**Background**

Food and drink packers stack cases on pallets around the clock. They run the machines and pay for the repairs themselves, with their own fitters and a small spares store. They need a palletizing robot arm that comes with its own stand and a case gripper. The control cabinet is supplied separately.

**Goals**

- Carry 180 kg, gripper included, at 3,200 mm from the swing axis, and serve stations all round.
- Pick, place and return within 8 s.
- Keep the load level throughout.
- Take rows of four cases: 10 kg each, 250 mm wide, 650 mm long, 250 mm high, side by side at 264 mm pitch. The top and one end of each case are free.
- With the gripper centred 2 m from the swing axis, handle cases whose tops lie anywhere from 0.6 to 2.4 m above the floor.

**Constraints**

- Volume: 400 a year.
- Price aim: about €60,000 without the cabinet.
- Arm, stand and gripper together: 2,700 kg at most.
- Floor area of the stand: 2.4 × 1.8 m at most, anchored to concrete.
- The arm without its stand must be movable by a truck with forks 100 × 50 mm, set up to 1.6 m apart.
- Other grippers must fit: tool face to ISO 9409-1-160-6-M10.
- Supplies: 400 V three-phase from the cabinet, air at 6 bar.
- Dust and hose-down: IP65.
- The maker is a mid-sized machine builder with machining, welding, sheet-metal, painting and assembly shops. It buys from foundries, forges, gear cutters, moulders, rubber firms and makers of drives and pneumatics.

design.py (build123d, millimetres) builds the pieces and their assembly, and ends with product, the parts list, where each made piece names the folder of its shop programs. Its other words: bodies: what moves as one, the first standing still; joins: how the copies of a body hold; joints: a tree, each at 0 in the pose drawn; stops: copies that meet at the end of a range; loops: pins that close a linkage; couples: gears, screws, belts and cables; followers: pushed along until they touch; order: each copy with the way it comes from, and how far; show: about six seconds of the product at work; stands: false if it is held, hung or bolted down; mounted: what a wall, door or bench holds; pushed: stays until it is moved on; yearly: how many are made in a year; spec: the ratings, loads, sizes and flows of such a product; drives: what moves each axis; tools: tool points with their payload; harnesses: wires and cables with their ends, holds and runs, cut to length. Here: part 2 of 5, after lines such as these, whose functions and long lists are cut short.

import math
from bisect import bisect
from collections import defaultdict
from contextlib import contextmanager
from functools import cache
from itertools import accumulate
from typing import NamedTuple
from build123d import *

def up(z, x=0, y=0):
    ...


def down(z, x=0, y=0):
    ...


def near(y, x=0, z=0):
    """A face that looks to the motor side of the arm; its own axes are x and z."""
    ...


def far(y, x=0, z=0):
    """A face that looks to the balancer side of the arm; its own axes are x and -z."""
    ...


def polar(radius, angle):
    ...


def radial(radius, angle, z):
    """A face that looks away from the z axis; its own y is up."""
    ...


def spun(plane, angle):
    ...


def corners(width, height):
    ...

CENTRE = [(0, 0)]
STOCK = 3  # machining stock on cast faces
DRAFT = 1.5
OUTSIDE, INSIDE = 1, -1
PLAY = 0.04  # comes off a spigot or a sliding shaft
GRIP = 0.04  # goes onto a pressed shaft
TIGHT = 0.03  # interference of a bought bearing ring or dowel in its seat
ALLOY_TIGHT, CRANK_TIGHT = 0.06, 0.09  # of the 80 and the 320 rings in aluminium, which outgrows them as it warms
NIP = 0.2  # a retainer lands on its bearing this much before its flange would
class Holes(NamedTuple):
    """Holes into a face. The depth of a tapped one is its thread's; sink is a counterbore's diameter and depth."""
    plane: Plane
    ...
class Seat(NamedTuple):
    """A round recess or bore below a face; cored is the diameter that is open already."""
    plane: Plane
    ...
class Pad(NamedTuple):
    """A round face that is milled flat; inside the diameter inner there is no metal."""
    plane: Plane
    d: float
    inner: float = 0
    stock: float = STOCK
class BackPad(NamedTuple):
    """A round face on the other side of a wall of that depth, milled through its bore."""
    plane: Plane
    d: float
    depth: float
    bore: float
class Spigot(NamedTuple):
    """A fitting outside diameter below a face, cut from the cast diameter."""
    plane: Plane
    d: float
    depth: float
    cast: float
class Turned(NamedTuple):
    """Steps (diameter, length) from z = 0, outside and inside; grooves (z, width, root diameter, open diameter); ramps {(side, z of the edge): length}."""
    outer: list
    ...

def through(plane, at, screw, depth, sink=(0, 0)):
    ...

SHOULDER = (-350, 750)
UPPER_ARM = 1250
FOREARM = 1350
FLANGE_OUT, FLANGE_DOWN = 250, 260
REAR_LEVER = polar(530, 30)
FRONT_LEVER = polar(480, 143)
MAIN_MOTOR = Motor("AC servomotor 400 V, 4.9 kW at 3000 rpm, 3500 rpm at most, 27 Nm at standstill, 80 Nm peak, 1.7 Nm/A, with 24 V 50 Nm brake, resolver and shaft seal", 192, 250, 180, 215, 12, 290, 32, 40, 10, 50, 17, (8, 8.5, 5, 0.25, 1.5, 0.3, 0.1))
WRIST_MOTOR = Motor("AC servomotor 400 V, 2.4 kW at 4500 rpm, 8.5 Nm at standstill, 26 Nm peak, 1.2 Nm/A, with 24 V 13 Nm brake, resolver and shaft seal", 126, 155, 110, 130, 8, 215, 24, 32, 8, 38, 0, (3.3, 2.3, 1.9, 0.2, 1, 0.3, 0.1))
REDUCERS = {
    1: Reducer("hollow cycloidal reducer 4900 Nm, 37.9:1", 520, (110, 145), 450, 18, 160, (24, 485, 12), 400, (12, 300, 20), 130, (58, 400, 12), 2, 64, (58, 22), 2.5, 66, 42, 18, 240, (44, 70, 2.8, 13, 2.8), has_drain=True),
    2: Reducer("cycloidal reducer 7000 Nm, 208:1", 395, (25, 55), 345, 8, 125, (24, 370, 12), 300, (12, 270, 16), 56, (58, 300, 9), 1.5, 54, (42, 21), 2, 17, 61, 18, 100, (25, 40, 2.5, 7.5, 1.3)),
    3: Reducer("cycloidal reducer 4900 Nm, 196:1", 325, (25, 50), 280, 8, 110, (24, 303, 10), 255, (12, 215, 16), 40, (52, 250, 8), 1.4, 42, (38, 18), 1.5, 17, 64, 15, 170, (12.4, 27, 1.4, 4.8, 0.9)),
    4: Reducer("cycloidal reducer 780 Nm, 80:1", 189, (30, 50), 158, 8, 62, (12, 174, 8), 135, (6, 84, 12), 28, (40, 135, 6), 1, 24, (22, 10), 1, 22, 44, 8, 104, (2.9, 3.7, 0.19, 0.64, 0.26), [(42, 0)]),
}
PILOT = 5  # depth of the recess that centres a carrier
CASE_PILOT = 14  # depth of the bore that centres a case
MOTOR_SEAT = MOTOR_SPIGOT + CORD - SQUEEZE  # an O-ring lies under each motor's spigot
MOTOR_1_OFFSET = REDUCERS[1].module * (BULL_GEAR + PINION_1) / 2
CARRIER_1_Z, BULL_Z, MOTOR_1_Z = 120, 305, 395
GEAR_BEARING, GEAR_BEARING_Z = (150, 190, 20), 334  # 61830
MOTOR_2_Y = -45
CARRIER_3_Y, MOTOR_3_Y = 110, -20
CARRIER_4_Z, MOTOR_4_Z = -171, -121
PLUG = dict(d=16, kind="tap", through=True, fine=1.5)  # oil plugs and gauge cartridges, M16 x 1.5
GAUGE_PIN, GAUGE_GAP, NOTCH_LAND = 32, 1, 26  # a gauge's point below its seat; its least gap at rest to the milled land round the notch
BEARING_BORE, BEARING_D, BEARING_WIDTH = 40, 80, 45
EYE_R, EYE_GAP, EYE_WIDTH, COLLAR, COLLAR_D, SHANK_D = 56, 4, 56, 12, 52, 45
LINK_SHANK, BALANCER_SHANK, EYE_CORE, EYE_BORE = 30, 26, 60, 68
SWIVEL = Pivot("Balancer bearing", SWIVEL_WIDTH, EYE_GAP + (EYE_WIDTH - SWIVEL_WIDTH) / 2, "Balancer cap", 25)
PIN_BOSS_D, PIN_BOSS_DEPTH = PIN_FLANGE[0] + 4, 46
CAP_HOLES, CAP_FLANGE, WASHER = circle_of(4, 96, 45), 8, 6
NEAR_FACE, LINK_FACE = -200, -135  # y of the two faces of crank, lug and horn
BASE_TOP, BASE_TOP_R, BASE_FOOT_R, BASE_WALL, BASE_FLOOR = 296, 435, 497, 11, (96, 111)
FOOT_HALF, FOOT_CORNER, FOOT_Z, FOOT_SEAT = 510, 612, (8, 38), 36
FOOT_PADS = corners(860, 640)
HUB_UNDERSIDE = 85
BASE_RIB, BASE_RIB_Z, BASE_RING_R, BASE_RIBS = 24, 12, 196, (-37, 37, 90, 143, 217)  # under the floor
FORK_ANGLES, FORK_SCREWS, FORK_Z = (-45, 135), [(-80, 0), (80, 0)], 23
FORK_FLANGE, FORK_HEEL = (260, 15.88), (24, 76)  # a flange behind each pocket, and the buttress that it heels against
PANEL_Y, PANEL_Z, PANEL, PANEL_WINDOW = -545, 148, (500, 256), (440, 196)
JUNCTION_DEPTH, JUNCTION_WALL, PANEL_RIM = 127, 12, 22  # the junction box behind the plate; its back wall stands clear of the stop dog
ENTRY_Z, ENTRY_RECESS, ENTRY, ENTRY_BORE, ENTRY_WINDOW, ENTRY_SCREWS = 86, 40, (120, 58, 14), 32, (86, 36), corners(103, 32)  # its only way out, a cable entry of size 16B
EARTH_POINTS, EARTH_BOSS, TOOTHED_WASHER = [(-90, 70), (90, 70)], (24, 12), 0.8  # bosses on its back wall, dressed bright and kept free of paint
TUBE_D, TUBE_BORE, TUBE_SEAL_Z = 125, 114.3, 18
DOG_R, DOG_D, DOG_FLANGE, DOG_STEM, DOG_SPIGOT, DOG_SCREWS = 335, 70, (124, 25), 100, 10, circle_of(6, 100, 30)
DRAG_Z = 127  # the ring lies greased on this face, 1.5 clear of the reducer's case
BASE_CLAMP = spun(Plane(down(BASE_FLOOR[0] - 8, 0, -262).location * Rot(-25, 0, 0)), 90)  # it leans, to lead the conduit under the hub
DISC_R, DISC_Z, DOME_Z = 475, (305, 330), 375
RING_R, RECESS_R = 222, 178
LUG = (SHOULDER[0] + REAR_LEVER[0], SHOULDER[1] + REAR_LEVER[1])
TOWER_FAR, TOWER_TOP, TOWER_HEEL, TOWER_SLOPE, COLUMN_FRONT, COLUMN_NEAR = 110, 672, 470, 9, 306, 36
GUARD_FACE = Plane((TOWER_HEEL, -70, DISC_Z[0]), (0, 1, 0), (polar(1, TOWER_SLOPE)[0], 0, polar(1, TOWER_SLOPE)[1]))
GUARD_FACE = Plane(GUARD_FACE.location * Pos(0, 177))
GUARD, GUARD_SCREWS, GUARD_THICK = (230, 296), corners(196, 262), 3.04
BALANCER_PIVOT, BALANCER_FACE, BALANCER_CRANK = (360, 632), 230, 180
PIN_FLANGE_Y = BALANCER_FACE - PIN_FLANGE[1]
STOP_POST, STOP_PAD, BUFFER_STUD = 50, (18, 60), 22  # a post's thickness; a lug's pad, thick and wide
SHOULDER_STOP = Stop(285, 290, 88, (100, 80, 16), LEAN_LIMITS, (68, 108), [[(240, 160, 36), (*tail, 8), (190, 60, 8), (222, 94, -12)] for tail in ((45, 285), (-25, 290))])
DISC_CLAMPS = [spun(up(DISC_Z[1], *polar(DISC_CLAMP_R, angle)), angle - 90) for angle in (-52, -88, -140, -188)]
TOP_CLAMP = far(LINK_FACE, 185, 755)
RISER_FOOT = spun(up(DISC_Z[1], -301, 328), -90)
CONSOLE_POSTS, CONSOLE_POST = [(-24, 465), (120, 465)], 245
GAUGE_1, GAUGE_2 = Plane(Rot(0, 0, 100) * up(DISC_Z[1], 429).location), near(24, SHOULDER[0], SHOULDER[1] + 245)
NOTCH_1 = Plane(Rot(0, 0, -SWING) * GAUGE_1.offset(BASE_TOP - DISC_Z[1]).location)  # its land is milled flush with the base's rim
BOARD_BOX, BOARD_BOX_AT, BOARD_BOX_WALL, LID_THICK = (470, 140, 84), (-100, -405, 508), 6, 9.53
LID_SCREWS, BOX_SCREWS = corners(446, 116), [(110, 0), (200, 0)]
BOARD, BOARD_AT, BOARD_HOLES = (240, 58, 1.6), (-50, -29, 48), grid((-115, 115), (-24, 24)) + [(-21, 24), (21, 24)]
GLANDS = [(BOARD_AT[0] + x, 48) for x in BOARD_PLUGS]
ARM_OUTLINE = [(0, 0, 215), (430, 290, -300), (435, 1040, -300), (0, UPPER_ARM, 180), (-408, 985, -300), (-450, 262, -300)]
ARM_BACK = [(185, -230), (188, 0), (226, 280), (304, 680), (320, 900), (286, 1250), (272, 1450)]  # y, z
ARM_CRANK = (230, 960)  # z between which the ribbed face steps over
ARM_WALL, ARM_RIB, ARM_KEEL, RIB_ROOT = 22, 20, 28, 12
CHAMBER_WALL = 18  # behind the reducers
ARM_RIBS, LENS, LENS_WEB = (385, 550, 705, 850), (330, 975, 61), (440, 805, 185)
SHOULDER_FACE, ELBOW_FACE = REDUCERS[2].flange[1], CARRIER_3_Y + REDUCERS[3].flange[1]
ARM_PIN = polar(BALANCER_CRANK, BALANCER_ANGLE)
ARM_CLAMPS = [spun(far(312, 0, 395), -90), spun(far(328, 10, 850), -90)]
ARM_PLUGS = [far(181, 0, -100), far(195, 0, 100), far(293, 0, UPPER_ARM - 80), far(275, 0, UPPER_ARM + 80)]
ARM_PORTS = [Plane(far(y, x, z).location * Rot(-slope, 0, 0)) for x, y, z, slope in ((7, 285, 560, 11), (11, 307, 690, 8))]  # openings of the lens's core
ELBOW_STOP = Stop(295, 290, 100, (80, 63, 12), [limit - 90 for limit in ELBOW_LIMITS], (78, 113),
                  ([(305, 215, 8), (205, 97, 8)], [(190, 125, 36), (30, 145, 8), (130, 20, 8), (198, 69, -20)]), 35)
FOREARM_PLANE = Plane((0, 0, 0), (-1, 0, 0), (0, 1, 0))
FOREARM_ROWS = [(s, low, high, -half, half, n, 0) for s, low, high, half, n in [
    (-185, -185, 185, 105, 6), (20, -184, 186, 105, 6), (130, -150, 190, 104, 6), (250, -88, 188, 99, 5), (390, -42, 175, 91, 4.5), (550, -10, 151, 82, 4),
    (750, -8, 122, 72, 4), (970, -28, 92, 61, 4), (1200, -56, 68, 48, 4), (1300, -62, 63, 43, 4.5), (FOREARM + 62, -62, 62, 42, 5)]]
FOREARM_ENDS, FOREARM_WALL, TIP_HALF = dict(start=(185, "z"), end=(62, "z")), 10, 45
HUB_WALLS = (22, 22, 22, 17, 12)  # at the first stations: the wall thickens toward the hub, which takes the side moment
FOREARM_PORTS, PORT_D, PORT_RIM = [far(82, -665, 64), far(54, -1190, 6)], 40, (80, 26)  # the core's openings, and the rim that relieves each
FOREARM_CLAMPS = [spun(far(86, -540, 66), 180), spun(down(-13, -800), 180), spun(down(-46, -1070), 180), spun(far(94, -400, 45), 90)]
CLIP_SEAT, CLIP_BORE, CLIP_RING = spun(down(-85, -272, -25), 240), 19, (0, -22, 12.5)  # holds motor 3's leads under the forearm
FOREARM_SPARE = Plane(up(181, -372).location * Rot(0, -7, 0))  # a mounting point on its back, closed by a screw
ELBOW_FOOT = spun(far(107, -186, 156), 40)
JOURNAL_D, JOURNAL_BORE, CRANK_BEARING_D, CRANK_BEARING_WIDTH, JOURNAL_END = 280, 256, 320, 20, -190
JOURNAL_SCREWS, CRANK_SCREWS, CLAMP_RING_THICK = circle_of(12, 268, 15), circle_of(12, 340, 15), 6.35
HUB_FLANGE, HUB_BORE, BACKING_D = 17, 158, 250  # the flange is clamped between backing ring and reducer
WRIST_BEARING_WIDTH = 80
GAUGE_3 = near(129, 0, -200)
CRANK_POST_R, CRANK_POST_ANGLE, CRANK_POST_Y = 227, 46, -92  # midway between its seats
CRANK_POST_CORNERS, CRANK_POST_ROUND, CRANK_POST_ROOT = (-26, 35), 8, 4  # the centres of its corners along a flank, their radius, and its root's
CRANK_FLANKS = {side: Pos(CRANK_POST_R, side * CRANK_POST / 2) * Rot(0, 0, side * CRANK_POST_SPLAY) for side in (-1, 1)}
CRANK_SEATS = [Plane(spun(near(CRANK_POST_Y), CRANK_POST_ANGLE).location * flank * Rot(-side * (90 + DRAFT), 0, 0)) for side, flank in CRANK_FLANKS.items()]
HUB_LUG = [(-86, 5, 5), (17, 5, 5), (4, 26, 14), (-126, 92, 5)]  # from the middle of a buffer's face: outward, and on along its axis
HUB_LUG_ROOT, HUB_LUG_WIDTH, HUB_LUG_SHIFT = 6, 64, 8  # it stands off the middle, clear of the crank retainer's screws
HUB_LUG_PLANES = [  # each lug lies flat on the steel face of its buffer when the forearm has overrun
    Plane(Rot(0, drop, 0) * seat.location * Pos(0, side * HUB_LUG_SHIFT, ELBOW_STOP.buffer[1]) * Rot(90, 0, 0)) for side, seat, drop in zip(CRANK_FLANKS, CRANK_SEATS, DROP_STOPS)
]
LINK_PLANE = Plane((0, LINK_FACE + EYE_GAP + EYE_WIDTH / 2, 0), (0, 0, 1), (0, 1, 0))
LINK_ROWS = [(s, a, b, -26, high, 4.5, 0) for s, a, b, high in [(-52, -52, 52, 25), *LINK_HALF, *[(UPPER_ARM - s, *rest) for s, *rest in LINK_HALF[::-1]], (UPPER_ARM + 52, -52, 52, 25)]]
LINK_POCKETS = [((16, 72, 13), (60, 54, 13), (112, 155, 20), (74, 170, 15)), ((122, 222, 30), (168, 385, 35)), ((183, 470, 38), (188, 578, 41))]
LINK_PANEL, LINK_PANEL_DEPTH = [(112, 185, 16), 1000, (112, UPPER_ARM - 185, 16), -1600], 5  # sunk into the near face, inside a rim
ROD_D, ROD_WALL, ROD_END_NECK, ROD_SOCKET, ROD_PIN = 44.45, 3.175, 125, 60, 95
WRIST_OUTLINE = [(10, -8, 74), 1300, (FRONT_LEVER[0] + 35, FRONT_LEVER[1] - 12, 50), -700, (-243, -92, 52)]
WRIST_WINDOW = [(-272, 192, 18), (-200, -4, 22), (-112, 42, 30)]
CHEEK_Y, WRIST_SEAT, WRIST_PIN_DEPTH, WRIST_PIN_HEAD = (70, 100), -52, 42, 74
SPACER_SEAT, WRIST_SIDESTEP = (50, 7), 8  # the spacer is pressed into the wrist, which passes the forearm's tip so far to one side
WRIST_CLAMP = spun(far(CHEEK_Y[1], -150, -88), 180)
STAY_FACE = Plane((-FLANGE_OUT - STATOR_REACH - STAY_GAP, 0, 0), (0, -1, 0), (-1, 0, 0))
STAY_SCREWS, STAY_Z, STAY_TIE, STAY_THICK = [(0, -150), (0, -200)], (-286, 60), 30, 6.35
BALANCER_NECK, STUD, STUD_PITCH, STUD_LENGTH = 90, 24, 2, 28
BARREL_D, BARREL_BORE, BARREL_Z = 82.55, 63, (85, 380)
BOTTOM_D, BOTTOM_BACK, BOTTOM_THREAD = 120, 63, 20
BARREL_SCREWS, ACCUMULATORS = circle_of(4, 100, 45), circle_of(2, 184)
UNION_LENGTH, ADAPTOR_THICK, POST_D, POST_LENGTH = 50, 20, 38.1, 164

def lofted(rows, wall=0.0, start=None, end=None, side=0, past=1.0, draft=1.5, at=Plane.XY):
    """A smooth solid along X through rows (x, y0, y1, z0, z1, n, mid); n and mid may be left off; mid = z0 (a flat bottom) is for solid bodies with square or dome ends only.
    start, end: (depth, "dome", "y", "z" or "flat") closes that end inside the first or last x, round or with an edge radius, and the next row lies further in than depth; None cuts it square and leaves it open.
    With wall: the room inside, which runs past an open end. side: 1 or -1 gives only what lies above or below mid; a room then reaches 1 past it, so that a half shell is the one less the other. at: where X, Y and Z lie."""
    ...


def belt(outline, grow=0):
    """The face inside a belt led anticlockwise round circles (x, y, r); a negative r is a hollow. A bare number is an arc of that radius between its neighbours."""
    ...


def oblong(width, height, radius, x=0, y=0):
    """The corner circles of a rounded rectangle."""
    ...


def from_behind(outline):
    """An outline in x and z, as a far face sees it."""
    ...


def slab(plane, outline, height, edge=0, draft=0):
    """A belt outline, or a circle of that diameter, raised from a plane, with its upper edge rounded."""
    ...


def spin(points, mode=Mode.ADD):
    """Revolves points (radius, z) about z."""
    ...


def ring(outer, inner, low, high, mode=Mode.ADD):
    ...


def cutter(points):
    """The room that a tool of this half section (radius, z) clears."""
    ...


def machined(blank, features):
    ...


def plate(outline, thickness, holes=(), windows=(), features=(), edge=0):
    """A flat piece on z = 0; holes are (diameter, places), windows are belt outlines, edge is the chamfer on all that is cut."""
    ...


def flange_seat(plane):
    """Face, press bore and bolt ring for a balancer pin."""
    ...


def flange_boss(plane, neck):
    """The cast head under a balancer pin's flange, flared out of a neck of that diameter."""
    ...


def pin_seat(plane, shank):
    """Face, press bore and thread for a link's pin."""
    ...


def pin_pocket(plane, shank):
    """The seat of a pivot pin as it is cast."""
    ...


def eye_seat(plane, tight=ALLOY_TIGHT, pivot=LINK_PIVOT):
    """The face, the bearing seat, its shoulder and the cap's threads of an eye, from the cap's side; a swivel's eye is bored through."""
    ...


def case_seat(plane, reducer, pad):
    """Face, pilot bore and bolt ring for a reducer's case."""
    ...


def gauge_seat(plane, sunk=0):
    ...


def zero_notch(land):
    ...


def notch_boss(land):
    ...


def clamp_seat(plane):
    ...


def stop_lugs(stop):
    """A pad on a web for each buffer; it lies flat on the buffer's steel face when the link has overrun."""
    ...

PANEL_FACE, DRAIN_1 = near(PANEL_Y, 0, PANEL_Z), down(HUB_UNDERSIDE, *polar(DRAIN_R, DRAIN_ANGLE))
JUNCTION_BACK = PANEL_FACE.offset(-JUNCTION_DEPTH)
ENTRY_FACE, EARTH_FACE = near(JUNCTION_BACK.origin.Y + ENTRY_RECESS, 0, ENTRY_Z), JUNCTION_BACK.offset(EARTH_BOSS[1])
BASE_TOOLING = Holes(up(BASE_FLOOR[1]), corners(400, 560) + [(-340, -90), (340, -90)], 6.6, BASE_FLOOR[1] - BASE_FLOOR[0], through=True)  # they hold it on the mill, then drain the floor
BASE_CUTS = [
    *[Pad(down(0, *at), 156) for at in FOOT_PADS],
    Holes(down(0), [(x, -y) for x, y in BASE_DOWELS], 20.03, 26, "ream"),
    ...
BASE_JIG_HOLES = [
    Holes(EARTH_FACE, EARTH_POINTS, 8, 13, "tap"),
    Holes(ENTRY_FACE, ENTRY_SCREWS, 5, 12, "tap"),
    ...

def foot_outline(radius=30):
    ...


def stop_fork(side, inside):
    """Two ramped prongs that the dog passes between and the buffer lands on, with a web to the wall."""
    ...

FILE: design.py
@cache
def base_casting():
    slope = (BASE_FOOT_R - BASE_TOP_R) / (BASE_TOP - FOOT_Z[1])
    inside = lambda z: BASE_TOP_R - BASE_WALL + slope * (BASE_TOP - z)
    bore = TUBE_D / 2 - STOCK
    tunnel, room = (oblong(PANEL[0] + side * JUNCTION_WALL, PANEL[1] + side * JUNCTION_WALL, radius) for side, radius in ((OUTSIDE, 20), (INSIDE, 15)))
    recess = lambda margin: oblong(ENTRY[0] + 40 + 2 * margin, ENTRY[1] + 2 * margin, 6 + margin)
    with BuildPart() as base:
        add(slab(up(FOOT_Z[0]), foot_outline(), FOOT_Z[1] - FOOT_Z[0], 4))
        spin([(0, FOOT_Z[1]), (BASE_FOOT_R, FOOT_Z[1]), (BASE_TOP_R, BASE_TOP), (0, BASE_TOP)])
        fillet([e for e in base.edges().filter_by(GeomType.CIRCLE) if abs(e.radius - BASE_FOOT_R) < 0.1], 10)
        add(slab(PANEL_FACE.offset(-220), tunnel, 220, 4))
        # The hollows above and below the floor
        spin([(0, BASE_FLOOR[1]), (inside(BASE_FLOOR[1]), BASE_FLOOR[1]), (inside(BASE_TOP), BASE_TOP), (0, BASE_TOP)], Mode.SUBTRACT)
        spin([(0, 0), (inside(BASE_FLOOR[0]), 0), (inside(BASE_FLOOR[0]), BASE_FLOOR[0]), (0, BASE_FLOOR[0])], Mode.SUBTRACT)
        # The junction box is closed all round
        add(slab(PANEL_FACE.offset(-250), room, 250 - PANEL_RIM), mode=Mode.SUBTRACT)
        add([slab(JUNCTION_BACK.offset(-JUNCTION_WALL), tunnel, JUNCTION_DEPTH), slab(-ENTRY_FACE.offset(ENTRY_RECESS), recess(3 + JUNCTION_WALL), ENTRY_RECESS + 19, 6)])
        add([slab(JUNCTION_BACK, room, JUNCTION_DEPTH - PANEL_RIM, 6), slab(JUNCTION_BACK, oblong(*PANEL_WINDOW, 15), JUNCTION_DEPTH),
             slab(-ENTRY_FACE.offset(ENTRY_RECESS + 1), recess(3), ENTRY_RECESS + 1, 2), slab(-ENTRY_FACE.offset(1), oblong(*ENTRY_WINDOW, 8), 22)], mode=Mode.SUBTRACT)
        add([slab(Plane(JUNCTION_BACK.location * Pos(*at)), *EARTH_BOSS) for at in EARTH_POINTS])
        spin([(0, HUB_UNDERSIDE - STOCK), (180, HUB_UNDERSIDE - STOCK), (184, BASE_FLOOR[0]), (232, BASE_FLOOR[0]), (230, DRAG_Z + STOCK), (0, DRAG_Z + STOCK)])
        add([slab(down(FOOT_Z[1] - 6, *at), 150, FOOT_Z[1] - 6 + STOCK) for at in FOOT_PADS])
        # Deep ribs run from a ring under the hub to the wall
        ring(2 * (BASE_RING_R + BASE_RIB), 2 * BASE_RING_R, BASE_RIB_Z, BASE_FLOOR[0])
        add(slab(near(5 - BASE_RING_R, 0, 35).offset(-5), oblong(90, 90, 25), 2 * BASE_RIB), mode=Mode.SUBTRACT)
        for angle in BASE_RIBS:
            with BuildSketch(Plane.XZ.rotated((0, 0, angle))):
                Polygon((BASE_RING_R + 5, BASE_FLOOR[0] + 5), (BASE_RING_R + 5, BASE_RIB_Z), (inside(BASE_RIB_Z) + 5, BASE_RIB_Z), (inside(BASE_FLOOR[0]) + 4, BASE_FLOOR[0] + 5), align=None)
            extrude(amount=BASE_RIB / 2, both=True)
        for side in (-1, 1):
            add(stop_fork(side, inside))
        for angle in FORK_ANGLES:
            with BuildSketch(Plane.XZ.rotated((0, 0, angle))):
                Polygon((BASE_FOOT_R - 4, FOOT_Z[1] - 8), (FOOT_CORNER, FOOT_Z[1] - 8), (FOOT_CORNER, FORK_HEEL[1]), (inside(FORK_HEEL[1]) + 5, FORK_HEEL[1]), align=None)
            extrude(amount=FORK_HEEL[0] / 2, both=True)
        add([slab(BASE_CLAMP.offset(-19), oblong(34, 76, 6), 19), notch_boss(NOTCH_1)])
        ring(2 * bore, 0, 0, BASE_TOP, Mode.SUBTRACT)
    return base.part


def make_base():
    return machined(base_casting(), [BASE_TOOLING, *BASE_CUTS, *BASE_JIG_HOLES])


# --- Carousel
CASE_1_FACE = down(CARRIER_1_Z + REDUCERS[1].flange[1])
MOTOR_1_FACE, MOTOR_2_FACE = up(MOTOR_1_Z, MOTOR_1_OFFSET), near(MOTOR_2_Y, *SHOULDER)
DOME_CEILING, DOME_PLUGS = 355, [(-20, 150), (40, 185)]  # the filler, and the vent that takes the dipstick
DOG_FACE, GEAR_BEARING_FACE = down(CASE_1_FACE.origin.Z, DOG_R), down(GEAR_BEARING_Z)
TRUNNION_FACE, TRUNNION_D = far(PIN_FLANGE_Y, *BALANCER_PIVOT), 100
CHEEK_WALL = 18
CAROUSEL_TOOLING = Holes(up(DISC_Z[1]), [polar(340, angle) for angle in (50, 90, 130, 240, 270, 300)], 6.6, DISC_Z[1] - DISC_Z[0], through=True)  # they hold it on the mill
CAROUSEL_CUTS = [
    *case_seat(CASE_1_FACE, REDUCERS[1], 532),
    Seat(GEAR_BEARING_FACE, GEAR_BEARING[1], GEAR_BEARING[2], GEAR_BEARING[1] - 2 * STOCK, True),  # H7
    Seat(GEAR_BEARING_FACE.offset(STOCK - GEAR_BEARING[2]), 178, STOCK + 2, 132),
    Pad(DOG_FACE, DOG_FLANGE[0] + 10, DOG_D - 2 * STOCK),
    Seat(DOG_FACE, DOG_D, DOG_SPIGOT + 2, DOG_D - 2 * STOCK, True),
    Holes(DOG_FACE, DOG_SCREWS, 12, 28, "tap"),
    Pad(MOTOR_1_FACE, 216),
    *[Pad(up(MOTOR_1_Z, MOTOR_1_OFFSET + x, y), 80) for x, y in corners(124, 124)],
    Seat(MOTOR_1_FACE, 70, MOTOR_1_Z - DOME_CEILING + 1),
    Seat(MOTOR_1_FACE, MAIN_MOTOR.spigot, MOTOR_SEAT, 70, True),
    Holes(MOTOR_1_FACE, MAIN_MOTOR.holes, 12, 22, "tap"),
    Seat(up(DOME_Z), 150, 12, 132, True),
    Holes(up(DOME_Z), DOME_PLUGS, depth=DOME_Z - DOME_CEILING, sink=(26, 1), **PLUG),
    Pad(far(PILOT, *SHOULDER), 336, 64),
    Seat(far(PILOT, *SHOULDER), REDUCERS[2].carrier_d, PILOT, 64, True),
    through(far(0, *SHOULDER), REDUCERS[2].carrier_holes, 16, STOCK - MOTOR_2_Y),
    *pin_seat(far(LINK_FACE, *LUG), LINK_SHANK),
    *flange_seat(TRUNNION_FACE),
    Pad(MOTOR_2_FACE, 306, 64),
    Seat(MOTOR_2_FACE, MAIN_MOTOR.spigot, MOTOR_SEAT, 64, True),
    Holes(MOTOR_2_FACE, MAIN_MOTOR.holes, 12, 22, "tap"),
    gauge_seat(GAUGE_2, 44),
]
FOOT_HOLES = [(-14, 34), (14, 34)]  # of a conduit bracket
CAROUSEL_JIG_HOLES = [
    *[clamp_seat(plane) for plane in (*DISC_CLAMPS, TOP_CLAMP)],
    Holes(RISER_FOOT, FOOT_HOLES, 8, 14, "tap"),
    Holes(GUARD_FACE, GUARD_SCREWS, 6, 11, "tap"),
    through(near(NEAR_FACE), CONSOLE_POSTS, 12, CHEEK_WALL),
    gauge_seat(GAUGE_1),
    SHOULDER_STOP.thread(SHOULDER),
]


def tower_outline(front, inset=0, radius=36, floor=DISC_Z[0] + 1):
    """The rear tower from the side; its back leans forward by TOWER_SLOPE."""
    back = lambda z, r: TOWER_HEEL - (z - DISC_Z[0]) * math.tan(math.radians(TOWER_SLOPE)) - (r + inset) / math.cos(math.radians(TOWER_SLOPE))
    low, high = floor + 16, TOWER_TOP - inset - radius
    return [(front + 16, low, 16), (back(low, 16), low, 16), (back(high, radius), high, radius)]


@cache
def carousel_casting():
    skirt, chamber = CASE_1_FACE.origin.Z - STOCK, REDUCERS[1].case_d / 2 - STOCK
    shoulder_ring, toe = (*SHOULDER, RING_R), (-290, 340, 20)
    with BuildPart() as carousel:
        # Cheek: shoulder ring, swept top edge and tower in one outline
        add(slab(near(TOWER_FAR), [*tower_outline(0)[1:], -640, shoulder_ring, toe], TOWER_FAR - NEAR_FACE, 14))
        with Locations((-135, 0, 660)):
            Box(900, 2 * TOWER_FAR, 720, align=(Align.CENTER, Align.MIN, Align.CENTER), mode=Mode.SUBTRACT)  # room for the upper arm
        add(slab(near(TOWER_FAR), oblong(440, 700, 10, 95, 650), TOWER_FAR - LINK_FACE, 8), mode=Mode.SUBTRACT)  # well of motor 1
        add(slab(near(TOWER_FAR - 24), [*tower_outline(-125, CHEEK_WALL, floor=DISC_Z[1]), (-95, TOWER_TOP - CHEEK_WALL - 30, 30)], TOWER_FAR - 24 - NEAR_FACE - CHEEK_WALL, 8), mode=Mode.SUBTRACT)
        add(slab(near(LINK_FACE + 10), [(-105, 620, 14), (110, 630, 14), (-105, 772, 14)], LINK_FACE + 10 - NEAR_FACE - CHEEK_WALL, 8), mode=Mode.SUBTRACT)
        add(slab(up(600), oblong(150, 180, 20, 315, -45), 100), mode=Mode.SUBTRACT)  # cable way into the tower
        add(slab(GUARD_FACE.offset(-30), oblong(160, 220, 25), 40), mode=Mode.SUBTRACT)  # hand hole
        add(slab(near(NEAR_FACE + 30), oblong(110, 116, 25, 365, 392), 40), mode=Mode.SUBTRACT)  # conduit exit
        add(slab(near(0), [(-268, 348, 16), (-162, 348, 16), (-154, 608, 12), (-350, 750, -228), (-402, 510, 16)], -NEAR_FACE - CHEEK_WALL, 8), mode=Mode.SUBTRACT)
        add(slab(near(0), [(-292, 328, 6), (-230, 328, 6), (-190, 368, 6), (-352, 448, 6)], CHEEK_WALL))  # web at the toe
        # Rear lug: a web with a window, and the post that carries the link's pin
        add(slab(near(LINK_FACE), [(-290, 935, 30), -700, (200, 682, 20), (LUG[0], LUG[1] - 14, 48), -520], 30, 8))
        add(slab(near(LINK_FACE + 1), [(-30, 932, 8), (128, 812, 10), (122, 922, 14)], 40), mode=Mode.SUBTRACT)
        add(slab(near(LINK_FACE), [(165, 668, 20), (324, 668, 20), 460, (180, 898, 50), -90, (*LUG, 60), (62, 880, -80)], 56, 16))
        add(slab(near(LINK_FACE - 8), [(158, 664, 14), (332, 664, 14), 460, (288, 778, 14), (150, 778, 14)], 53, 6))  # the post's foot stands proud, up to a seam
        add(slab(far(LINK_FACE, *LUG), 78, STOCK))
        # Shoulder: motor recess, reducer pad, gauge boss
        add(slab(far(NEAR_FACE, *SHOULDER), 2 * RECESS_R, MOTOR_2_Y - NEAR_FACE + 8, 18, DRAFT), mode=Mode.SUBTRACT)
        fillet([e for e in carousel.edges().filter_by(GeomType.CIRCLE) if abs(e.radius - RECESS_R) < 0.01], 10)
        add(cutter([(0, 24), (190, 24), (202, 36), (202, 150), (170, 164), (0, 164)]).moved(far(NEAR_FACE, *SHOULDER).location), mode=Mode.SUBTRACT)
        add(slab(MOTOR_2_FACE.offset(-10), 300, 10 + STOCK))
        add(slab(far(0, *SHOULDER), 330, PILOT + STOCK))
        add(slab(MOTOR_2_FACE.offset(-60), 64, 70), mode=Mode.SUBTRACT)
        add(slab(GAUGE_2.offset(-25), [(0, -18, 22), (0, 0, 22)], 69, 4))
        # The post of axis 2's buffers stands on a shelf that is tied into the cheek and webbed to the dome
        stop, half = SHOULDER_STOP, SHOULDER_STOP.buffer[0] / 2
        shelf = stop.radius + half + 22
        for y, outline, width in ((stop.y + half, oblong(2 * half + 22, STOP_POST, 6, stop.radius + 11), 2 * half), (stop.y + half, oblong(CHEEK_WALL, 210, 6, shelf, -2), 2 * half + 98),
                                  (stop.y + CHEEK_WALL / 2, [(shelf, -100, 5), (shelf + 42, -140, 5), (shelf + 80, -35, 5), (shelf + 86, 100, 5), (shelf, 96, 5)], CHEEK_WALL)):
            add(slab(stop.face(y), outline, width).moved(Pos(SHOULDER[0], 0, SHOULDER[1])))
        # The balancer's trunnion stands on a box column, braced to the dome
        add(slab(near(TOWER_FAR - 2), [*tower_outline(COLUMN_FRONT, 2, 36, DISC_Z[1] - 10), (COLUMN_FRONT + 36, TOWER_TOP - 46, 36)], TOWER_FAR - 2 - COLUMN_NEAR))
        add(slab(near(TOWER_FAR + 17), [(90, 362, 5), (226, 324, 5), (400, 324, 5), (345, 490, 20)], CHEEK_WALL))
        add([slab(far(TOWER_FAR - 40, *BALANCER_PIVOT), TRUNNION_D, PIN_FLANGE_Y - TOWER_FAR + 40), flange_boss(TRUNNION_FACE, TRUNNION_D)])
        # Lifting eye
        add(slab(near(TOWER_FAR - 1), [(440, 335, 22), (555, 368, 52), (440, 400, 22)], 22, 6))
        add(slab(near(TOWER_FAR, 560, 378), 44, 30), mode=Mode.SUBTRACT)
        # Disc, and the dome over the gears of axis 1
        spin([(0, skirt), (263, skirt), (265, 310), (273, 318), (392, 318), (400, DISC_Z[0]), (DISC_R, DISC_Z[0]), (DISC_R, DISC_Z[1] - 4), (DISC_R - 4, DISC_Z[1]),
              (256, DISC_Z[1]), (246, 340), (240, DOME_Z - 8), (232, DOME_Z), (0, DOME_Z)])
        add(slab(DOG_FACE.offset(-55), [(0, 0, DOG_FLANGE[0] / 2 + 1), (-95, 70, 10), (-95, -70, 10)], 51))  # the dog's boss grows out of the skirt
        add(slab(DOG_FACE.offset(-55), DOG_FLANGE[0] + 4, 55 + STOCK))
        add(slab(-DOG_FACE.offset(STOCK), DOG_D - 2 * STOCK, 52, 8), mode=Mode.SUBTRACT)
        add(slab(up(DISC_Z[1], MOTOR_1_OFFSET), oblong(194, 194, 28), MOTOR_1_Z + STOCK - DISC_Z[1]))
        spin([(0, skirt), (chamber, skirt), (chamber, DOME_CEILING), (66, DOME_CEILING), (66, DOME_Z), (0, DOME_Z)], Mode.SUBTRACT)
        # Cored out under the motor's pad, in the trunnion and in its column
        add([slab(up(DISC_Z[1] - 2, MOTOR_1_OFFSET), oblong(160, 160, 30), 32, 4), slab(far(COLUMN_NEAR - 1, *BALANCER_PIVOT), 56, 100, 10)], mode=Mode.SUBTRACT)
        hollow = [*tower_outline(COLUMN_FRONT + 16, CHEEK_WALL, 30, DISC_Z[1] + 8), (COLUMN_FRONT + 42, TOWER_TOP - 52, 26)]
        add([slab(near(TOWER_FAR - CHEEK_WALL), hollow, 42), slab(far(COLUMN_NEAR - 1, 380, 400), 40, 16)], mode=Mode.SUBTRACT)
        add([pin_pocket(far(LINK_FACE, *LUG), LINK_SHANK), pin_pocket(TRUNNION_FACE, PIN_BOSS_DEPTH)], mode=Mode.SUBTRACT)
        seat, floor = GEAR_BEARING[1] / 2 - STOCK, GEAR_BEARING_Z + GEAR_BEARING[2] - STOCK  # boss of the centre gear's bearing
        spin([(seat, GEAR_BEARING_Z), (104, GEAR_BEARING_Z), (104, DOME_CEILING), (86, DOME_CEILING), (86, floor), (seat, floor)])
    return carousel.part


def make_carousel():
    return machined(carousel_casting(), [CAROUSEL_TOOLING, *CAROUSEL_CUTS, *CAROUSEL_JIG_HOLES])


# --- Upper arm
ARM_POCKETS = [[(16, 856, 27), (18, 885, 20)], [(2, 385, 12), (3, 404, 16)], [(-112, 194, 22), (-29, 222, 14), (-29, 245, 14), (-100, 245, 24)], [(29, 222, 14), (102, 196, 22), (90, 245, 20), (29, 245, 14)],
               [(-58, 1008, 26), (-52, 1054, 22), (-86, 1080, 16)], [(72, 1042, 16), (100, 1086, 14), (73, 1060, 17)], [(16, 1008, 15), (16, 1054, 15)]]
ARM_PARTING, ARM_PIN_FACE = SHOULDER_FACE + 3, far(PIN_FLANGE_Y, *ARM_PIN)
NOTCH_2 = spun(near(GAUGE_2.origin.Y + GAUGE_PIN + GAUGE_GAP, 0, GAUGE_2.origin.Z - SHOULDER[1]), 90)
NOTCH_3 = Plane(spun(near(GAUGE_3.origin.Y + GAUGE_PIN + GAUGE_GAP, 0, UPPER_ARM), 86).location * Pos(GAUGE_3.origin.Z, 0))  # on a rib: axis 3 is mastered at 86 degrees
ARM_CUTS = [
    *case_seat(near(SHOULDER_FACE), REDUCERS[2], 416),
    *case_seat(near(ELBOW_FACE, 0, UPPER_ARM), REDUCERS[3], 346),
    *zero_notch(NOTCH_2),
    *zero_notch(NOTCH_3),
    *flange_seat(ARM_PIN_FACE),
    *[clamp_seat(plane) for plane in ARM_CLAMPS],
    *[Holes(plane.offset(12), CENTRE, depth=32, sink=(30, 12), **PLUG) for plane in ARM_PLUGS],
]
ARM_TOOLING = [Holes(face, [(x, side * z) for x, z in ((16, 500), (22, 625), (28, 760))], 6.6, depth, through=True)
               for side, face, depth in ((1, near(LENS_WEB[2]), ARM_RIB), (-1, far(316), 72))]  # they hold it on the mill
ARM_SPARE = Plane((128, 200, 385), (0, 1, 0), (1, 0, 0))  # a mounting point on the rear flank, closed by a screw
ARM_JIG_HOLES = [ELBOW_STOP.thread((0, UPPER_ARM)), Holes(ELBOW_STOP.seats((0, UPPER_ARM))[1], CENTRE, ELBOW_STOP.buffer[2], BUFFER_STUD + 3, "tap"), Holes(ARM_SPARE, CENTRE, 8, 18, "tap")]


def under_arm_back(inset):
    """All that lies on the ribbed side of the upper arm's crowned back, less inset."""
    with BuildPart() as side:
        with BuildSketch(Plane.YZ.offset(-300)):
            with BuildLine():
                back = Spline(*[(y - inset, z) for y, z in ARM_BACK])
                Polyline(back @ 1, (0, ARM_BACK[-1][1]), (0, ARM_BACK[0][1]), back @ 0)
            make_face()
        extrude(amount=600, dir=(1, 0, 0))
    return side.part


@cache
def upper_arm_skin():
    with BuildPart() as skin:
        add(slab(far(ARM_PARTING), from_behind(ARM_OUTLINE), 290, 0, 1.1))
        add(under_arm_back(0), mode=Mode.INTERSECT)
        fillet(skin.faces().filter_by(GeomType.EXTRUSION).edges(), 28)
        add(slab(far(ARM_PARTING, *ARM_PIN), 98, PIN_FLANGE_Y - ARM_PARTING, 0, DRAFT))
        add(flange_boss(ARM_PIN_FACE, 94))
        for lug in stop_lugs(SHOULDER_STOP):
            add(lug)
        add([slab(plane.offset(-80), oblong(46, 86, 12), 80, 3, DRAFT) for plane in ARM_CLAMPS])
    return skin.part

@cache
def upper_arm_casting():
    low, high, bulge = LENS
    ribbed, hubs = ELBOW_FACE + 3, ((REDUCERS[2], 410, far(0)), (REDUCERS[3], 340, far(CARRIER_3_Y, 0, UPPER_ARM)))
    with BuildSketch() as bays:
        add(belt(ARM_OUTLINE, -ARM_WALL))
        lens = [(0, low, 8), ((high - low) ** 2 / 8 / bulge), (20, high, 8), ((high - low) ** 2 / 8 / bulge)]
        add(belt(lens), mode=Mode.SUBTRACT)
        with Locations(*[(0, z) for z in ARM_RIBS]):
            Rectangle(400, ARM_RIB, mode=Mode.SUBTRACT)
        with Locations((0, low - 60)):
            Rectangle(ARM_KEEL, 200, mode=Mode.SUBTRACT)
        with Locations((0, (ARM_CRANK[0] + ARM_CRANK[1]) / 2)):
            Rectangle(500, ARM_CRANK[1] - ARM_CRANK[0], mode=Mode.INTERSECT)
        fillet([v for v in bays.vertices() if any(abs(v.Y - z) <= ARM_RIB / 2 + 0.01 for z in (*ARM_RIBS, *ARM_CRANK))], RIB_ROOT)
        add([belt(pocket) for pocket in ARM_POCKETS])
    eye = [(4, LENS_WEB[0] + 30, 30), 1100, (13, LENS_WEB[1] - 44, 44), 1100]
    with BuildPart() as pockets:
        extrude(near(0) * bays.sketch, 340, dir=(0, 1, 0))
        add(slab(near(LENS_WEB[2] + ARM_RIB + 150), eye, 150, 8))  # behind its web the lens is a closed box, against torsion
        add(slab(near(ribbed + 178), [(83, 1010, 26), (78, 1052, 20)], 150, 8))  # cored out under the buffers' post
        add(under_arm_back(ARM_WALL), mode=Mode.INTERSECT)
        add([slab(carrier.offset(reducer.flange[1] + CASE_PILOT), reducer.case_d + 4, 200) for reducer, _, carrier in hubs])  # oil chambers
        add(under_arm_back(CHAMBER_WALL), mode=Mode.INTERSECT)
        add(slab(-ARM_PIN_FACE, PIN_BOSS_D - 2, PIN_BOSS_DEPTH, 4), mode=Mode.SUBTRACT)  # keeps the balancer pin's seat and threads out of the oil
    with BuildPart() as arm:
        add(upper_arm_skin())
        with BuildSketch(Plane.YZ.offset(-300)):  # the ribbed face steps over toward the elbow
            with BuildLine():
                crank = Spline((ARM_PARTING, ARM_CRANK[0] - 10), (ribbed, ARM_CRANK[1] + 10), tangents=((0.1, 1), (0, 1)))
                Polyline(crank @ 1, (ribbed, 1500), (0, 1500), (0, ARM_CRANK[0] - 10), crank @ 0)
            make_face()
        extrude(amount=600, dir=(1, 0, 0), mode=Mode.SUBTRACT)
        add(pockets.part, mode=Mode.SUBTRACT)
        add(slab(near(LENS_WEB[2]), eye, 150), mode=Mode.SUBTRACT)  # the lens is shallow, with its web halfway down
        add([slab(plane.offset(-PORT_RIM[1]), *PORT_RIM) for plane in ARM_PORTS])
        add([slab(plane.offset(-30), PORT_D, 60) for plane in ARM_PORTS], mode=Mode.SUBTRACT)
        add(slab(near(LENS_WEB[2] + 1), [(-13, LENS_WEB[0], 4), (2, LENS_WEB[1] + 2, 4)], 16, 3))  # a low rib along it
        (outer, inner), reach, flank = ELBOW_STOP.radii, ELBOW_STOP.buffer[0] / 2, STOP_POST / 2 - 8
        post = [(outer + reach - 8, -flank, 8), (outer + reach - 8, flank, 8), (inner - 22, flank, 8), (inner - 2, -flank, 8)]
        add(slab(ELBOW_STOP.face(ribbed + 70), post, ribbed + 70 - ELBOW_STOP.y + reach, 4).moved(Pos(0, 0, UPPER_ARM)))
        add([notch_boss(NOTCH_2), notch_boss(NOTCH_3)])
        add(pin_pocket(ARM_PIN_FACE, BALANCER_SHANK), mode=Mode.SUBTRACT)
        for reducer, pad, carrier in hubs:
            face = carrier.offset(reducer.flange[1] - STOCK)
            add(slab(face, pad, 10))
            add(slab(face, reducer.case_d - 2 * STOCK, 30), mode=Mode.SUBTRACT)
    return arm.part


def make_upper_arm():
    return machined(upper_arm_casting(), [*ARM_TOOLING, *ARM_CUTS, *ARM_JIG_HOLES])


TIP_FACE, JOURNAL_FACE = far(TIP_HALF, -FOREARM), near(JOURNAL_END + NIP)
HUB_CORE, TIP_CORE = HUB_BORE - 2 * STOCK, 66
FOREARM_CUTS = [
    Pad(far(CARRIER_3_Y + PILOT), 286, HUB_CORE),
    Seat(far(CARRIER_3_Y + PILOT), REDUCERS[3].carrier_d, PILOT, HUB_CORE, True),
    Seat(far(CARRIER_3_Y), HUB_BORE, HUB_FLANGE + STOCK + 1, HUB_CORE, True),
    BackPad(far(CARRIER_3_Y), BACKING_D + 4, HUB_FLANGE, HUB_BORE),
    through(far(CARRIER_3_Y), REDUCERS[3].carrier_holes, 16, HUB_FLANGE),
    Pad(TIP_FACE, 2 * EYE_R + 6),
    Seat(TIP_FACE, BEARING_D - ALLOY_TIGHT, TIP_HALF + WRIST_BEARING_WIDTH / 2, TIP_CORE, True),
    Holes(TIP_FACE, CAP_HOLES, 6, 14, "tap"),
    Holes(ELBOW_FOOT, FOOT_HOLES, 8, 18, "tap"),
    Seat(GAUGE_3.offset(59), 26, 59),
    Pad(JOURNAL_FACE, 302, JOURNAL_BORE),
    Spigot(JOURNAL_FACE, JOURNAL_D - PLAY, 2 * CRANK_BEARING_WIDTH - NIP, 296),
    Holes(JOURNAL_FACE, JOURNAL_SCREWS, 5, 15, "tap"),
]
FOREARM_TOOLING = [Holes(face, [(x, side * z) for x, z in ((-200, -60), (-300, 120), (-1100, 18))], 6.6, 70, through=True)
                   for side, face in ((1, near(-106)), (-1, far(106)))]  # they hold it on the mill
FOREARM_JIG_HOLES = [gauge_seat(GAUGE_3), Holes(FOREARM_SPARE, CENTRE, 12, 26, "tap", True), Holes(CLIP_SEAT, CENTRE, 6, 12, "tap"), *[clamp_seat(plane) for plane in FOREARM_CLAMPS]]


@cache
def forearm_skin():
    return lofted(FOREARM_ROWS, at=FOREARM_PLANE, **FOREARM_ENDS)


@cache
def forearm_room():
    extras = [wall - FOREARM_WALL for wall in HUB_WALLS]
    hub = [(s + extra * (s < 0), low + extra, high - extra, left + extra, right - extra, *rest) for (s, low, high, left, right, *rest), extra in zip(FOREARM_ROWS, extras)]
    rows = [*hub, *FOREARM_ROWS[len(hub):-2], (FOREARM - 42, *FOREARM_ROWS[-2][1:])]
    return lofted(rows, FOREARM_WALL, start=(-hub[0][0], "z"), end=(22, "flat"), at=FOREARM_PLANE)


def forearm_bosses():
    return [
        slab(far(CARRIER_3_Y - HUB_FLANGE - STOCK), 280, HUB_FLANGE + PILOT + 2 * STOCK),
        slab(near(-84), 294, -84 - JOURNAL_FACE.origin.Y + STOCK),
        slab(far(-TIP_HALF, -FOREARM), 2 * EYE_R, 2 * TIP_HALF + STOCK),
        slab(ELBOW_FOOT.offset(-30), oblong(60, 52, 10, 0, 28), 30),
        *[slab(plane.offset(-24), oblong(36, 76, 10), 24) for plane in FOREARM_CLAMPS],
        slab(CLIP_SEAT.offset(-22), 22, 22),
        slab(FOREARM_SPARE.offset(-26), 30, 26, 2),
        *[slab(plane.offset(-PORT_RIM[1]), *PORT_RIM) for plane in FOREARM_PORTS],
        *stop_lugs(ELBOW_STOP),
        slab(GAUGE_3.offset(-25), [(0, 0, 16), (0, 11, 22)], 84, 2),
    ]


def forearm_openings():
    return [slab(far(60), HUB_CORE, 90), slab(near(CARRIER_3_Y - HUB_FLANGE - STOCK), BACKING_D + 16, 20), slab(near(-60), JOURNAL_BORE, 170), slab(far(-80, -FOREARM), TIP_CORE, 160),
            *[slab(plane.offset(-30), PORT_D, 60) for plane in FOREARM_PORTS]]


@cache
def forearm_casting():
    with BuildPart() as forearm:
        add(forearm_skin())
        for plane in HUB_LUG_PLANES:
            add(slab(plane.offset(-HUB_LUG_WIDTH / 2), HUB_LUG, HUB_LUG_WIDTH))
            fillet(forearm.edges(Select.NEW), HUB_LUG_ROOT)
        add(forearm_room(), mode=Mode.SUBTRACT)
        for boss in forearm_bosses():
            add(boss)
        add(forearm_openings(), mode=Mode.SUBTRACT)
    return forearm.part


def make_forearm():
    return machined(forearm_casting(), [*FOREARM_TOOLING, *FOREARM_CUTS, *FOREARM_JIG_HOLES])


# --- Bell crank
CRANK_OUTLINE = [(0, 0, 184), -420, (*REAR_LEVER, 58), -820, (*FRONT_LEVER, 56), -300]
# Only the front horn is hollow; the rear one carries the buffers' load to the rear link
CRANK_HOLLOW = [(0, 0, -182), (-66, 186, 14), (-62, 206, 14), -835, (-329, 297, 8), (*FRONT_LEVER, -45), (-353, 243, 8), -315, (-181, 64, 8)]
CRANK_BACK, CRANK_PARTING, CRANK_PINS = LINK_FACE - 2, NEAR_FACE + 17, [far(LINK_FACE, *REAR_LEVER), near(NEAR_FACE, *FRONT_LEVER)]
CRANK_TOOLING = Holes(far(CRANK_BACK), [(205, -90), (380, -220), (-165, -165), (-320, -248)], 6.6, CRANK_BACK - NEAR_FACE - 1, through=True)  # they hold it on the mill
CRANK_CUTS = [
    Pad(far(LINK_FACE), 366, 300),
    Seat(far(LINK_FACE), CRANK_BEARING_D - CRANK_TIGHT, LINK_FACE - JOURNAL_END, 300, True),
    Holes(far(LINK_FACE), CRANK_SCREWS, 6, 14, "tap"),
    *[cut for face in CRANK_PINS for cut in pin_seat(face, LINK_SHANK)],
]
CRANK_JIG_HOLES = [Holes(seat, CENTRE, ELBOW_STOP.buffer[2], BUFFER_STUD + 3, "tap") for seat in CRANK_SEATS]


def cored_bore(d, half):
    """A cast hole along z, drafted both ways from the parting at z = 0."""
    flare = d / 2 + half * math.tan(math.radians(2))
    return cutter([(0, -half), (flare, -half), (d / 2, 0), (flare, half), (0, half)])


def crank_post():
    """It rises from the parting with draft, and has its drawn thickness level with the buffers' studs."""
    rise = CRANK_POST_Y - CRANK_PARTING
    centres = [(flank * Pos(x, -side * CRANK_POST_ROUND)).position for side, flank in CRANK_FLANKS.items() for x in CRANK_POST_CORNERS[::-side]]
    outline = [(at.X, at.Y, CRANK_POST_ROUND + rise * math.tan(math.radians(DRAFT))) for at in centres]
    return slab(spun(far(CRANK_PARTING), -CRANK_POST_ANGLE), outline, rise + ELBOW_STOP.buffer[0] / 2, 0, DRAFT)


@cache
def crank_casting():
    front, back = near(CRANK_PARTING), far(CRANK_PARTING)
    with BuildPart() as crank:
        add(slab(front, CRANK_OUTLINE, CRANK_PARTING - NEAR_FACE - 1, 14, DRAFT))
        add(slab(back, from_behind(CRANK_OUTLINE), CRANK_BACK - CRANK_PARTING, 0, DRAFT))
        add(slab(near(CRANK_BACK), CRANK_HOLLOW, CRANK_BACK - CRANK_PARTING - 1, 4, 2), mode=Mode.SUBTRACT)
        add([slab(far(CRANK_BACK), 360, 2 + STOCK, 0, 5), slab(far(CRANK_BACK, *REAR_LEVER), 78, 2 + STOCK, 0, 5), slab(near(NEAR_FACE + 1, *FRONT_LEVER), 76, 1 + STOCK, 0, 5)])
        add(slab(near(NEAR_FACE + 2, *REAR_LEVER), 86, 2 + STOCK, 2, 5))  # the rear horn's boss
        add(crank_post())
        fillet(crank.edges(Select.NEW), CRANK_POST_ROOT)
        add(cored_bore(302, 60).moved(back.location), mode=Mode.SUBTRACT)
        add([pin_pocket(face, depth) for face, depth in zip(CRANK_PINS, (LINK_SHANK, CRANK_PARTING - NEAR_FACE))], mode=Mode.SUBTRACT)
    return crank.part


def make_bell_crank():
    return machined(crank_casting(), [CRANK_TOOLING, *CRANK_CUTS, *CRANK_JIG_HOLES])


# --- Rear link
LINK_CUTS = [cut for z in (0, UPPER_ARM) for cut in eye_seat(far(LINK_FACE + EYE_GAP + EYE_WIDTH, 0, z))]
LINK_TOOLING = Holes(far(LINK_PLANE.origin.Y + 1), [(x, -s) for x, z in ((50, 90), (186, 520)) for s in (z, UPPER_ARM - z)], 6.6, 28, through=True)  # they hold it on the mill


def eye_boss():
    """The cast eye of a pivot about z, parted at z = 0, with stock on the cap's side."""
    return cutter([(0, -EYE_WIDTH / 2), (EYE_R - 3, -EYE_WIDTH / 2), (EYE_R, 3 - EYE_WIDTH / 2), (EYE_R + 1, 0), (EYE_R, EYE_WIDTH / 2 + STOCK), (0, EYE_WIDTH / 2 + STOCK)])


@cache
def rear_link_casting():
    with BuildPart() as link:
        add(lofted(LINK_ROWS, start=(52, "z"), end=(52, "z"), at=LINK_PLANE))
        add([eye_boss().moved(LINK_PLANE.location * Pos(s, 0)) for s in (0, UPPER_ARM)])
        add([cored_bore(EYE_CORE, 40).moved(LINK_PLANE.location * Pos(s, 0)) for s in (0, UPPER_ARM)], mode=Mode.SUBTRACT)
        add(slab(far(LINK_PLANE.origin.Y - 28), from_behind(LINK_PANEL), 2 + LINK_PANEL_DEPTH, 0, 20), mode=Mode.SUBTRACT)
        for pocket in LINK_POCKETS:
            for circles in (list(pocket), [(x, UPPER_ARM - z, r) for x, z, r in pocket[::-1]]):
                add(slab(near(LINK_PLANE.origin.Y + 60), circles, 59, 8, 2), mode=Mode.SUBTRACT)
    return link.part


def make_rear_link():
    return machined(rear_link_casting(), [LINK_TOOLING, *LINK_CUTS])


# --- The eyes of tie rod and balancer: pivot along z, neck along x
def neck_face(length):
    return Plane((length, 0, 0), (0, 1, 0), (1, 0, 0))


ROD_END_CUTS = [*eye_seat(up(EYE_WIDTH / 2)), Holes(up(32, ROD_PIN), CENTRE, 8 - TIGHT, 64, "ream", True),
                Pad(neck_face(ROD_END_NECK), 66), Seat(neck_face(ROD_END_NECK), ROD_D + 0.15, ROD_SOCKET, fit=True)]
BALANCER_EYE_CUTS = [*eye_seat(up(EYE_WIDTH / 2), TIGHT, SWIVEL), Pad(neck_face(BALANCER_NECK), 66), Holes(neck_face(BALANCER_NECK), CENTRE, STUD, STUD_LENGTH + 4, "tap", fine=STUD_PITCH)]
BOTTOM_CUTS = [*eye_seat(up(EYE_WIDTH / 2), TIGHT, SWIVEL), Pad(neck_face(BALANCER_NECK), BOTTOM_D + 6, stock=STOCK + 1), Seat(neck_face(BALANCER_NECK), BARREL_D + 0.3, BALANCER_NECK - BARREL_Z[0], fit=True),
               Holes(neck_face(BALANCER_NECK), BARREL_SCREWS, 10, BOTTOM_THREAD, "tap")]


def eye_casting(neck):
    with BuildPart() as eye:
        add(eye_boss())
        for x, width, height in ((30, 92, 54), (neck + STOCK, 58, 55)):
            with BuildSketch(Plane.YZ.offset(x)):
                Ellipse(width / 2, height / 2)
        loft()
        for side in (-1, 1):
            split(bisect_by=Plane(Pos(neck + STOCK - 0.2, 0) * Rot(0, side * DRAFT - 90, 0)))
        add(cored_bore(EYE_CORE, 40), mode=Mode.SUBTRACT)
    return eye.part


def bottom_casting():
    """The balancer's rear eye, in one with the flange that takes barrel and studs."""
    with BuildPart() as bottom:
        add(slab(neck_face(BOTTOM_BACK - 2), BOTTOM_D, BALANCER_NECK + STOCK + 4 - BOTTOM_BACK))
        for side in (-1, 1):
            split(bisect_by=Plane(Pos(BALANCER_NECK + STOCK + 1, 0) * Rot(0, side * DRAFT - 90, 0)))
            split(bisect_by=Plane(Pos(BOTTOM_BACK - 1, 0) * Rot(0, side * DRAFT + 90, 0)))
        add(eye_boss())
        for x, width, height in ((30, 92, 54), (BOTTOM_BACK + 2, 84, 55)):
            with BuildSketch(Plane.YZ.offset(x)):
                Ellipse(width / 2, height / 2)
        loft()
        add(cored_bore(EYE_CORE, 40), mode=Mode.SUBTRACT)
    return bottom.part


def make_balancer_bottom():
    return machined(bottom_casting(), BOTTOM_CUTS)


def make_rod_end():
    return machined(eye_casting(ROD_END_NECK), ROD_END_CUTS)


def make_balancer_eye():
    return machined(eye_casting(BALANCER_NECK), BALANCER_EYE_CUTS)


# --- Wrist
MOTOR_4_FACE, CARRIER_4_FACE = up(MOTOR_4_Z, -FLANGE_OUT), down(CARRIER_4_Z, -FLANGE_OUT)
MOTOR_4_WELL, MOTOR_4_RECESS = 103, 26  # takes the heads of the carrier's screws and the steel ring under them
GAUGE_4_ANGLE, GAUGE_4_Z = -50, -226
GAUGE_4 = Plane(Pos(-FLANGE_OUT, 0) * radial(134, GAUGE_4_ANGLE, GAUGE_4_Z).location)
FILLER_4 = far(122, -FLANGE_OUT - 25, MOTOR_4_Z - 18)  # fill, level and vent port of axis 4: into the motor's well between two screw heads, above the reducer
WRIST_CUTS = [
    Seat(FILLER_4.offset(STOCK), 36, STOCK),
    Holes(FILLER_4, CENTRE, 16, 15, "tap", fine=1.5),
    Holes(FILLER_4, CENTRE, 8, 81),
    Seat(CARRIER_4_FACE.offset(PILOT), REDUCERS[4].carrier_d, PILOT, 44, True),
    through(CARRIER_4_FACE, REDUCERS[4].carrier_holes, 12, MOTOR_4_Z + STOCK - CARRIER_4_Z),
    Holes(CARRIER_4_FACE, REDUCERS[4].dowels, 10 - TIGHT, 10, "ream"),
    Pad(MOTOR_4_FACE, 166, 44),
    Seat(MOTOR_4_FACE, MOTOR_4_WELL, MOTOR_4_RECESS, 44),
    Seat(MOTOR_4_FACE, WRIST_MOTOR.spigot, MOTOR_SEAT, MOTOR_4_WELL, True),
    Holes(MOTOR_4_FACE, WRIST_MOTOR.holes, 8, 17, "tap"),
    Seat(far(CHEEK_Y[1]), WRIST_PIN_HEAD, CHEEK_Y[1] - CHEEK_Y[0] + 1, WRIST_PIN_HEAD - 2 * STOCK, True),
    Seat(far(WRIST_SEAT + SPACER_SEAT[1]), *SPACER_SEAT, fit=True, is_sharp=True),
    Seat(far(WRIST_SEAT), BEARING_BORE - TIGHT, WRIST_PIN_DEPTH, fit=True),
    Holes(far(WRIST_SEAT - WRIST_PIN_DEPTH), CENTRE, 16, 30, "tap"),
    clamp_seat(WRIST_CLAMP),
    *pin_seat(near(NEAR_FACE, *FRONT_LEVER), LINK_SHANK),
]
WRIST_TOOLING = Holes(near(NEAR_FACE + 1), [(-232, -83), (-314, 254)], 6.6, 22, through=True)  # they hold it on the mill
WRIST_JIG_HOLES = [Holes(STAY_FACE, STAY_SCREWS[:2], 6, 13, "tap"), Holes(GAUGE_4, CENTRE, depth=31, **PLUG)]


@cache
def wrist_casting():
    frame_back = NEAR_FACE + 51
    with BuildPart() as wrist:
        with BuildSketch(near(frame_back)):  # the triangular frame
            add(belt(WRIST_OUTLINE))
            add(belt(WRIST_WINDOW), mode=Mode.SUBTRACT)
        extrude(amount=50)
        fillet(wrist.faces().filter_by(Axis.Y).edges(), 14)
        add(slab(far(NEAR_FACE + 3, *FRONT_LEVER), 100, LINK_FACE - NEAR_FACE - 3, 12))  # horn
        add(slab(near(NEAR_FACE + 5, *FRONT_LEVER), 76, 5 + STOCK))
        add(slab(far(frame_back - 5), 104, WRIST_SEAT - 2 - frame_back + 5, 14, 3))  # pivot boss
        add(slab(far(WRIST_SEAT - 2), SPACER_SEAT[0] + 11, 2 + SPACER_SEAT[1]))
        add(slab(near(CHEEK_Y[1]), [(0, 0, 60), (-160, -68, 24), (-185, -122, 22), (-65, -92, 22)], CHEEK_Y[1] - CHEEK_Y[0], 6))  # far cheek
        add(slab(near(CHEEK_Y[1] - 8), [(-255, -122, 18), (-140, -114, 18), (-70, -86, 15)], CHEEK_Y[1] - frame_back + 12))  # floor; it runs into the gear housing's side
        add(slab(down(MOTOR_4_Z - 3, -FLANGE_OUT), 236, 108, 8))  # gear housing
        add(slab(MOTOR_4_FACE.offset(-3), 172, 70), mode=Mode.SUBTRACT)
        add(slab(MOTOR_4_FACE.offset(-3), 160, 3 + STOCK))
        add([slab(STAY_FACE.offset(-23), oblong(34, 84, 10, 0, -175), 23), slab(GAUGE_4.offset(-27), 34, 27), slab(FILLER_4.offset(-30), 34, 30 + STOCK)])
        add(slab(up(-240, -FLANGE_OUT), 208, 240 + CARRIER_4_Z - PILOT, 6), mode=Mode.SUBTRACT)
        add(slab(up(-240, -FLANGE_OUT), 44, 130), mode=Mode.SUBTRACT)
        add(slab(near(CHEEK_Y[1]), WRIST_PIN_HEAD - 2 * STOCK, 40), mode=Mode.SUBTRACT)
        # Cored out behind its thick corners
        add([slab(near(-134), [(6, -4, 35), (-85, -14, 20)], 48, 8), slab(near(LINK_FACE), [(-318, 256, 17), (-312, 252, 17)], 44, 6)], mode=Mode.SUBTRACT)
        add([slab(near(frame_back), [(-240, -84, 16), (-100, -64, 13)], 32, 6), slab(-MOTOR_4_FACE.offset(STOCK), MOTOR_4_WELL - 2 * STOCK, MOTOR_4_RECESS, 3)], mode=Mode.SUBTRACT)
        add(cutter([(78, PILOT), (80, -8), (96, -8), (98, PILOT)]).moved(CARRIER_4_FACE.location), mode=Mode.SUBTRACT)
        add([slab(near(WRIST_SEAT + SPACER_SEAT[1]), BEARING_BORE - 2 * STOCK, WRIST_PIN_DEPTH + SPACER_SEAT[1] - STOCK, 4), pin_pocket(near(NEAR_FACE, *FRONT_LEVER), LINK_SHANK)], mode=Mode.SUBTRACT)
    return wrist.part


def make_wrist():
    return machined(wrist_casting(), [WRIST_TOOLING, *WRIST_CUTS, *WRIST_JIG_HOLES])


# --- Board box
BOARD_POSTS = [(BOARD_AT[0] + x, BOARD_AT[1] + y) for x, y in BOARD_HOLES]
BOARD_BOX_HOLES = [
    Holes(up(BOARD_BOX[2]), LID_SCREWS, 5, 14, "tap"),
    Holes(up(BOARD_AT[2]), BOARD_POSTS, 3, 9, "tap"),
    Holes(down(0), BOX_SCREWS, 6, 13, "tap"),
    Holes(down(0), [(x, -y) for x, y in GLANDS], depth=BOARD_BOX_WALL, **PLUG),
]


@cache
def board_box_casting():
    length, width, height = BOARD_BOX
    wall = BOARD_BOX_WALL
    with BuildPart() as box:
        add(slab(down(height), oblong(length, width, 14), height, 5, 1.2))
        add(slab(down(height), oblong(length - 2 * wall, width - 2 * wall, 8), height - wall, 3, 1.2), mode=Mode.SUBTRACT)
        add([slab(up(wall - 1, *at), 19, height - wall + 1, 0, 1.2) for at in LID_SCREWS])
        add([slab(up(wall - 1, *at), 9, BOARD_AT[2] - wall + 1, 0, 1.2) for at in BOARD_POSTS])
        add([slab(up(wall, *at), 16, 14, 3, 3) for at in BOX_SCREWS])
    return box.part


def make_board_box():
    return machined(board_box_casting(), BOARD_BOX_HOLES)


def make_resolver_board():
    return plate(oblong(*BOARD[:2], 2), BOARD[2], [(3.2, BOARD_HOLES)])


# ======================================================================================================================
# Turned pieces
# ======================================================================================================================


def post(length):
    return Turned([(POST_D, length)]), [Holes(end, CENTRE, 12, 25, "tap") for end in (down(0), up(length))]


def cap_of(pivot):
    """Its spigot reaches down to the bearing's outer ring."""
    return (Turned([(BEARING_D - 0.1, pivot.spigot), (110, CAP_FLANGE), (80, 12)], [(66, pivot.spigot + 17), (0, 3)]),
            [through(up(pivot.spigot + CAP_FLANGE), CAP_HOLES, 6, CAP_FLANGE)])


JOURNAL_FIT = BEARING_BORE + 0.01
LINK_PIN = Turned([(SHANK_D + GRIP, LINK_SHANK - 2), (COLLAR_D, COLLAR), (JOURNAL_FIT, BEARING_WIDTH - 1)])
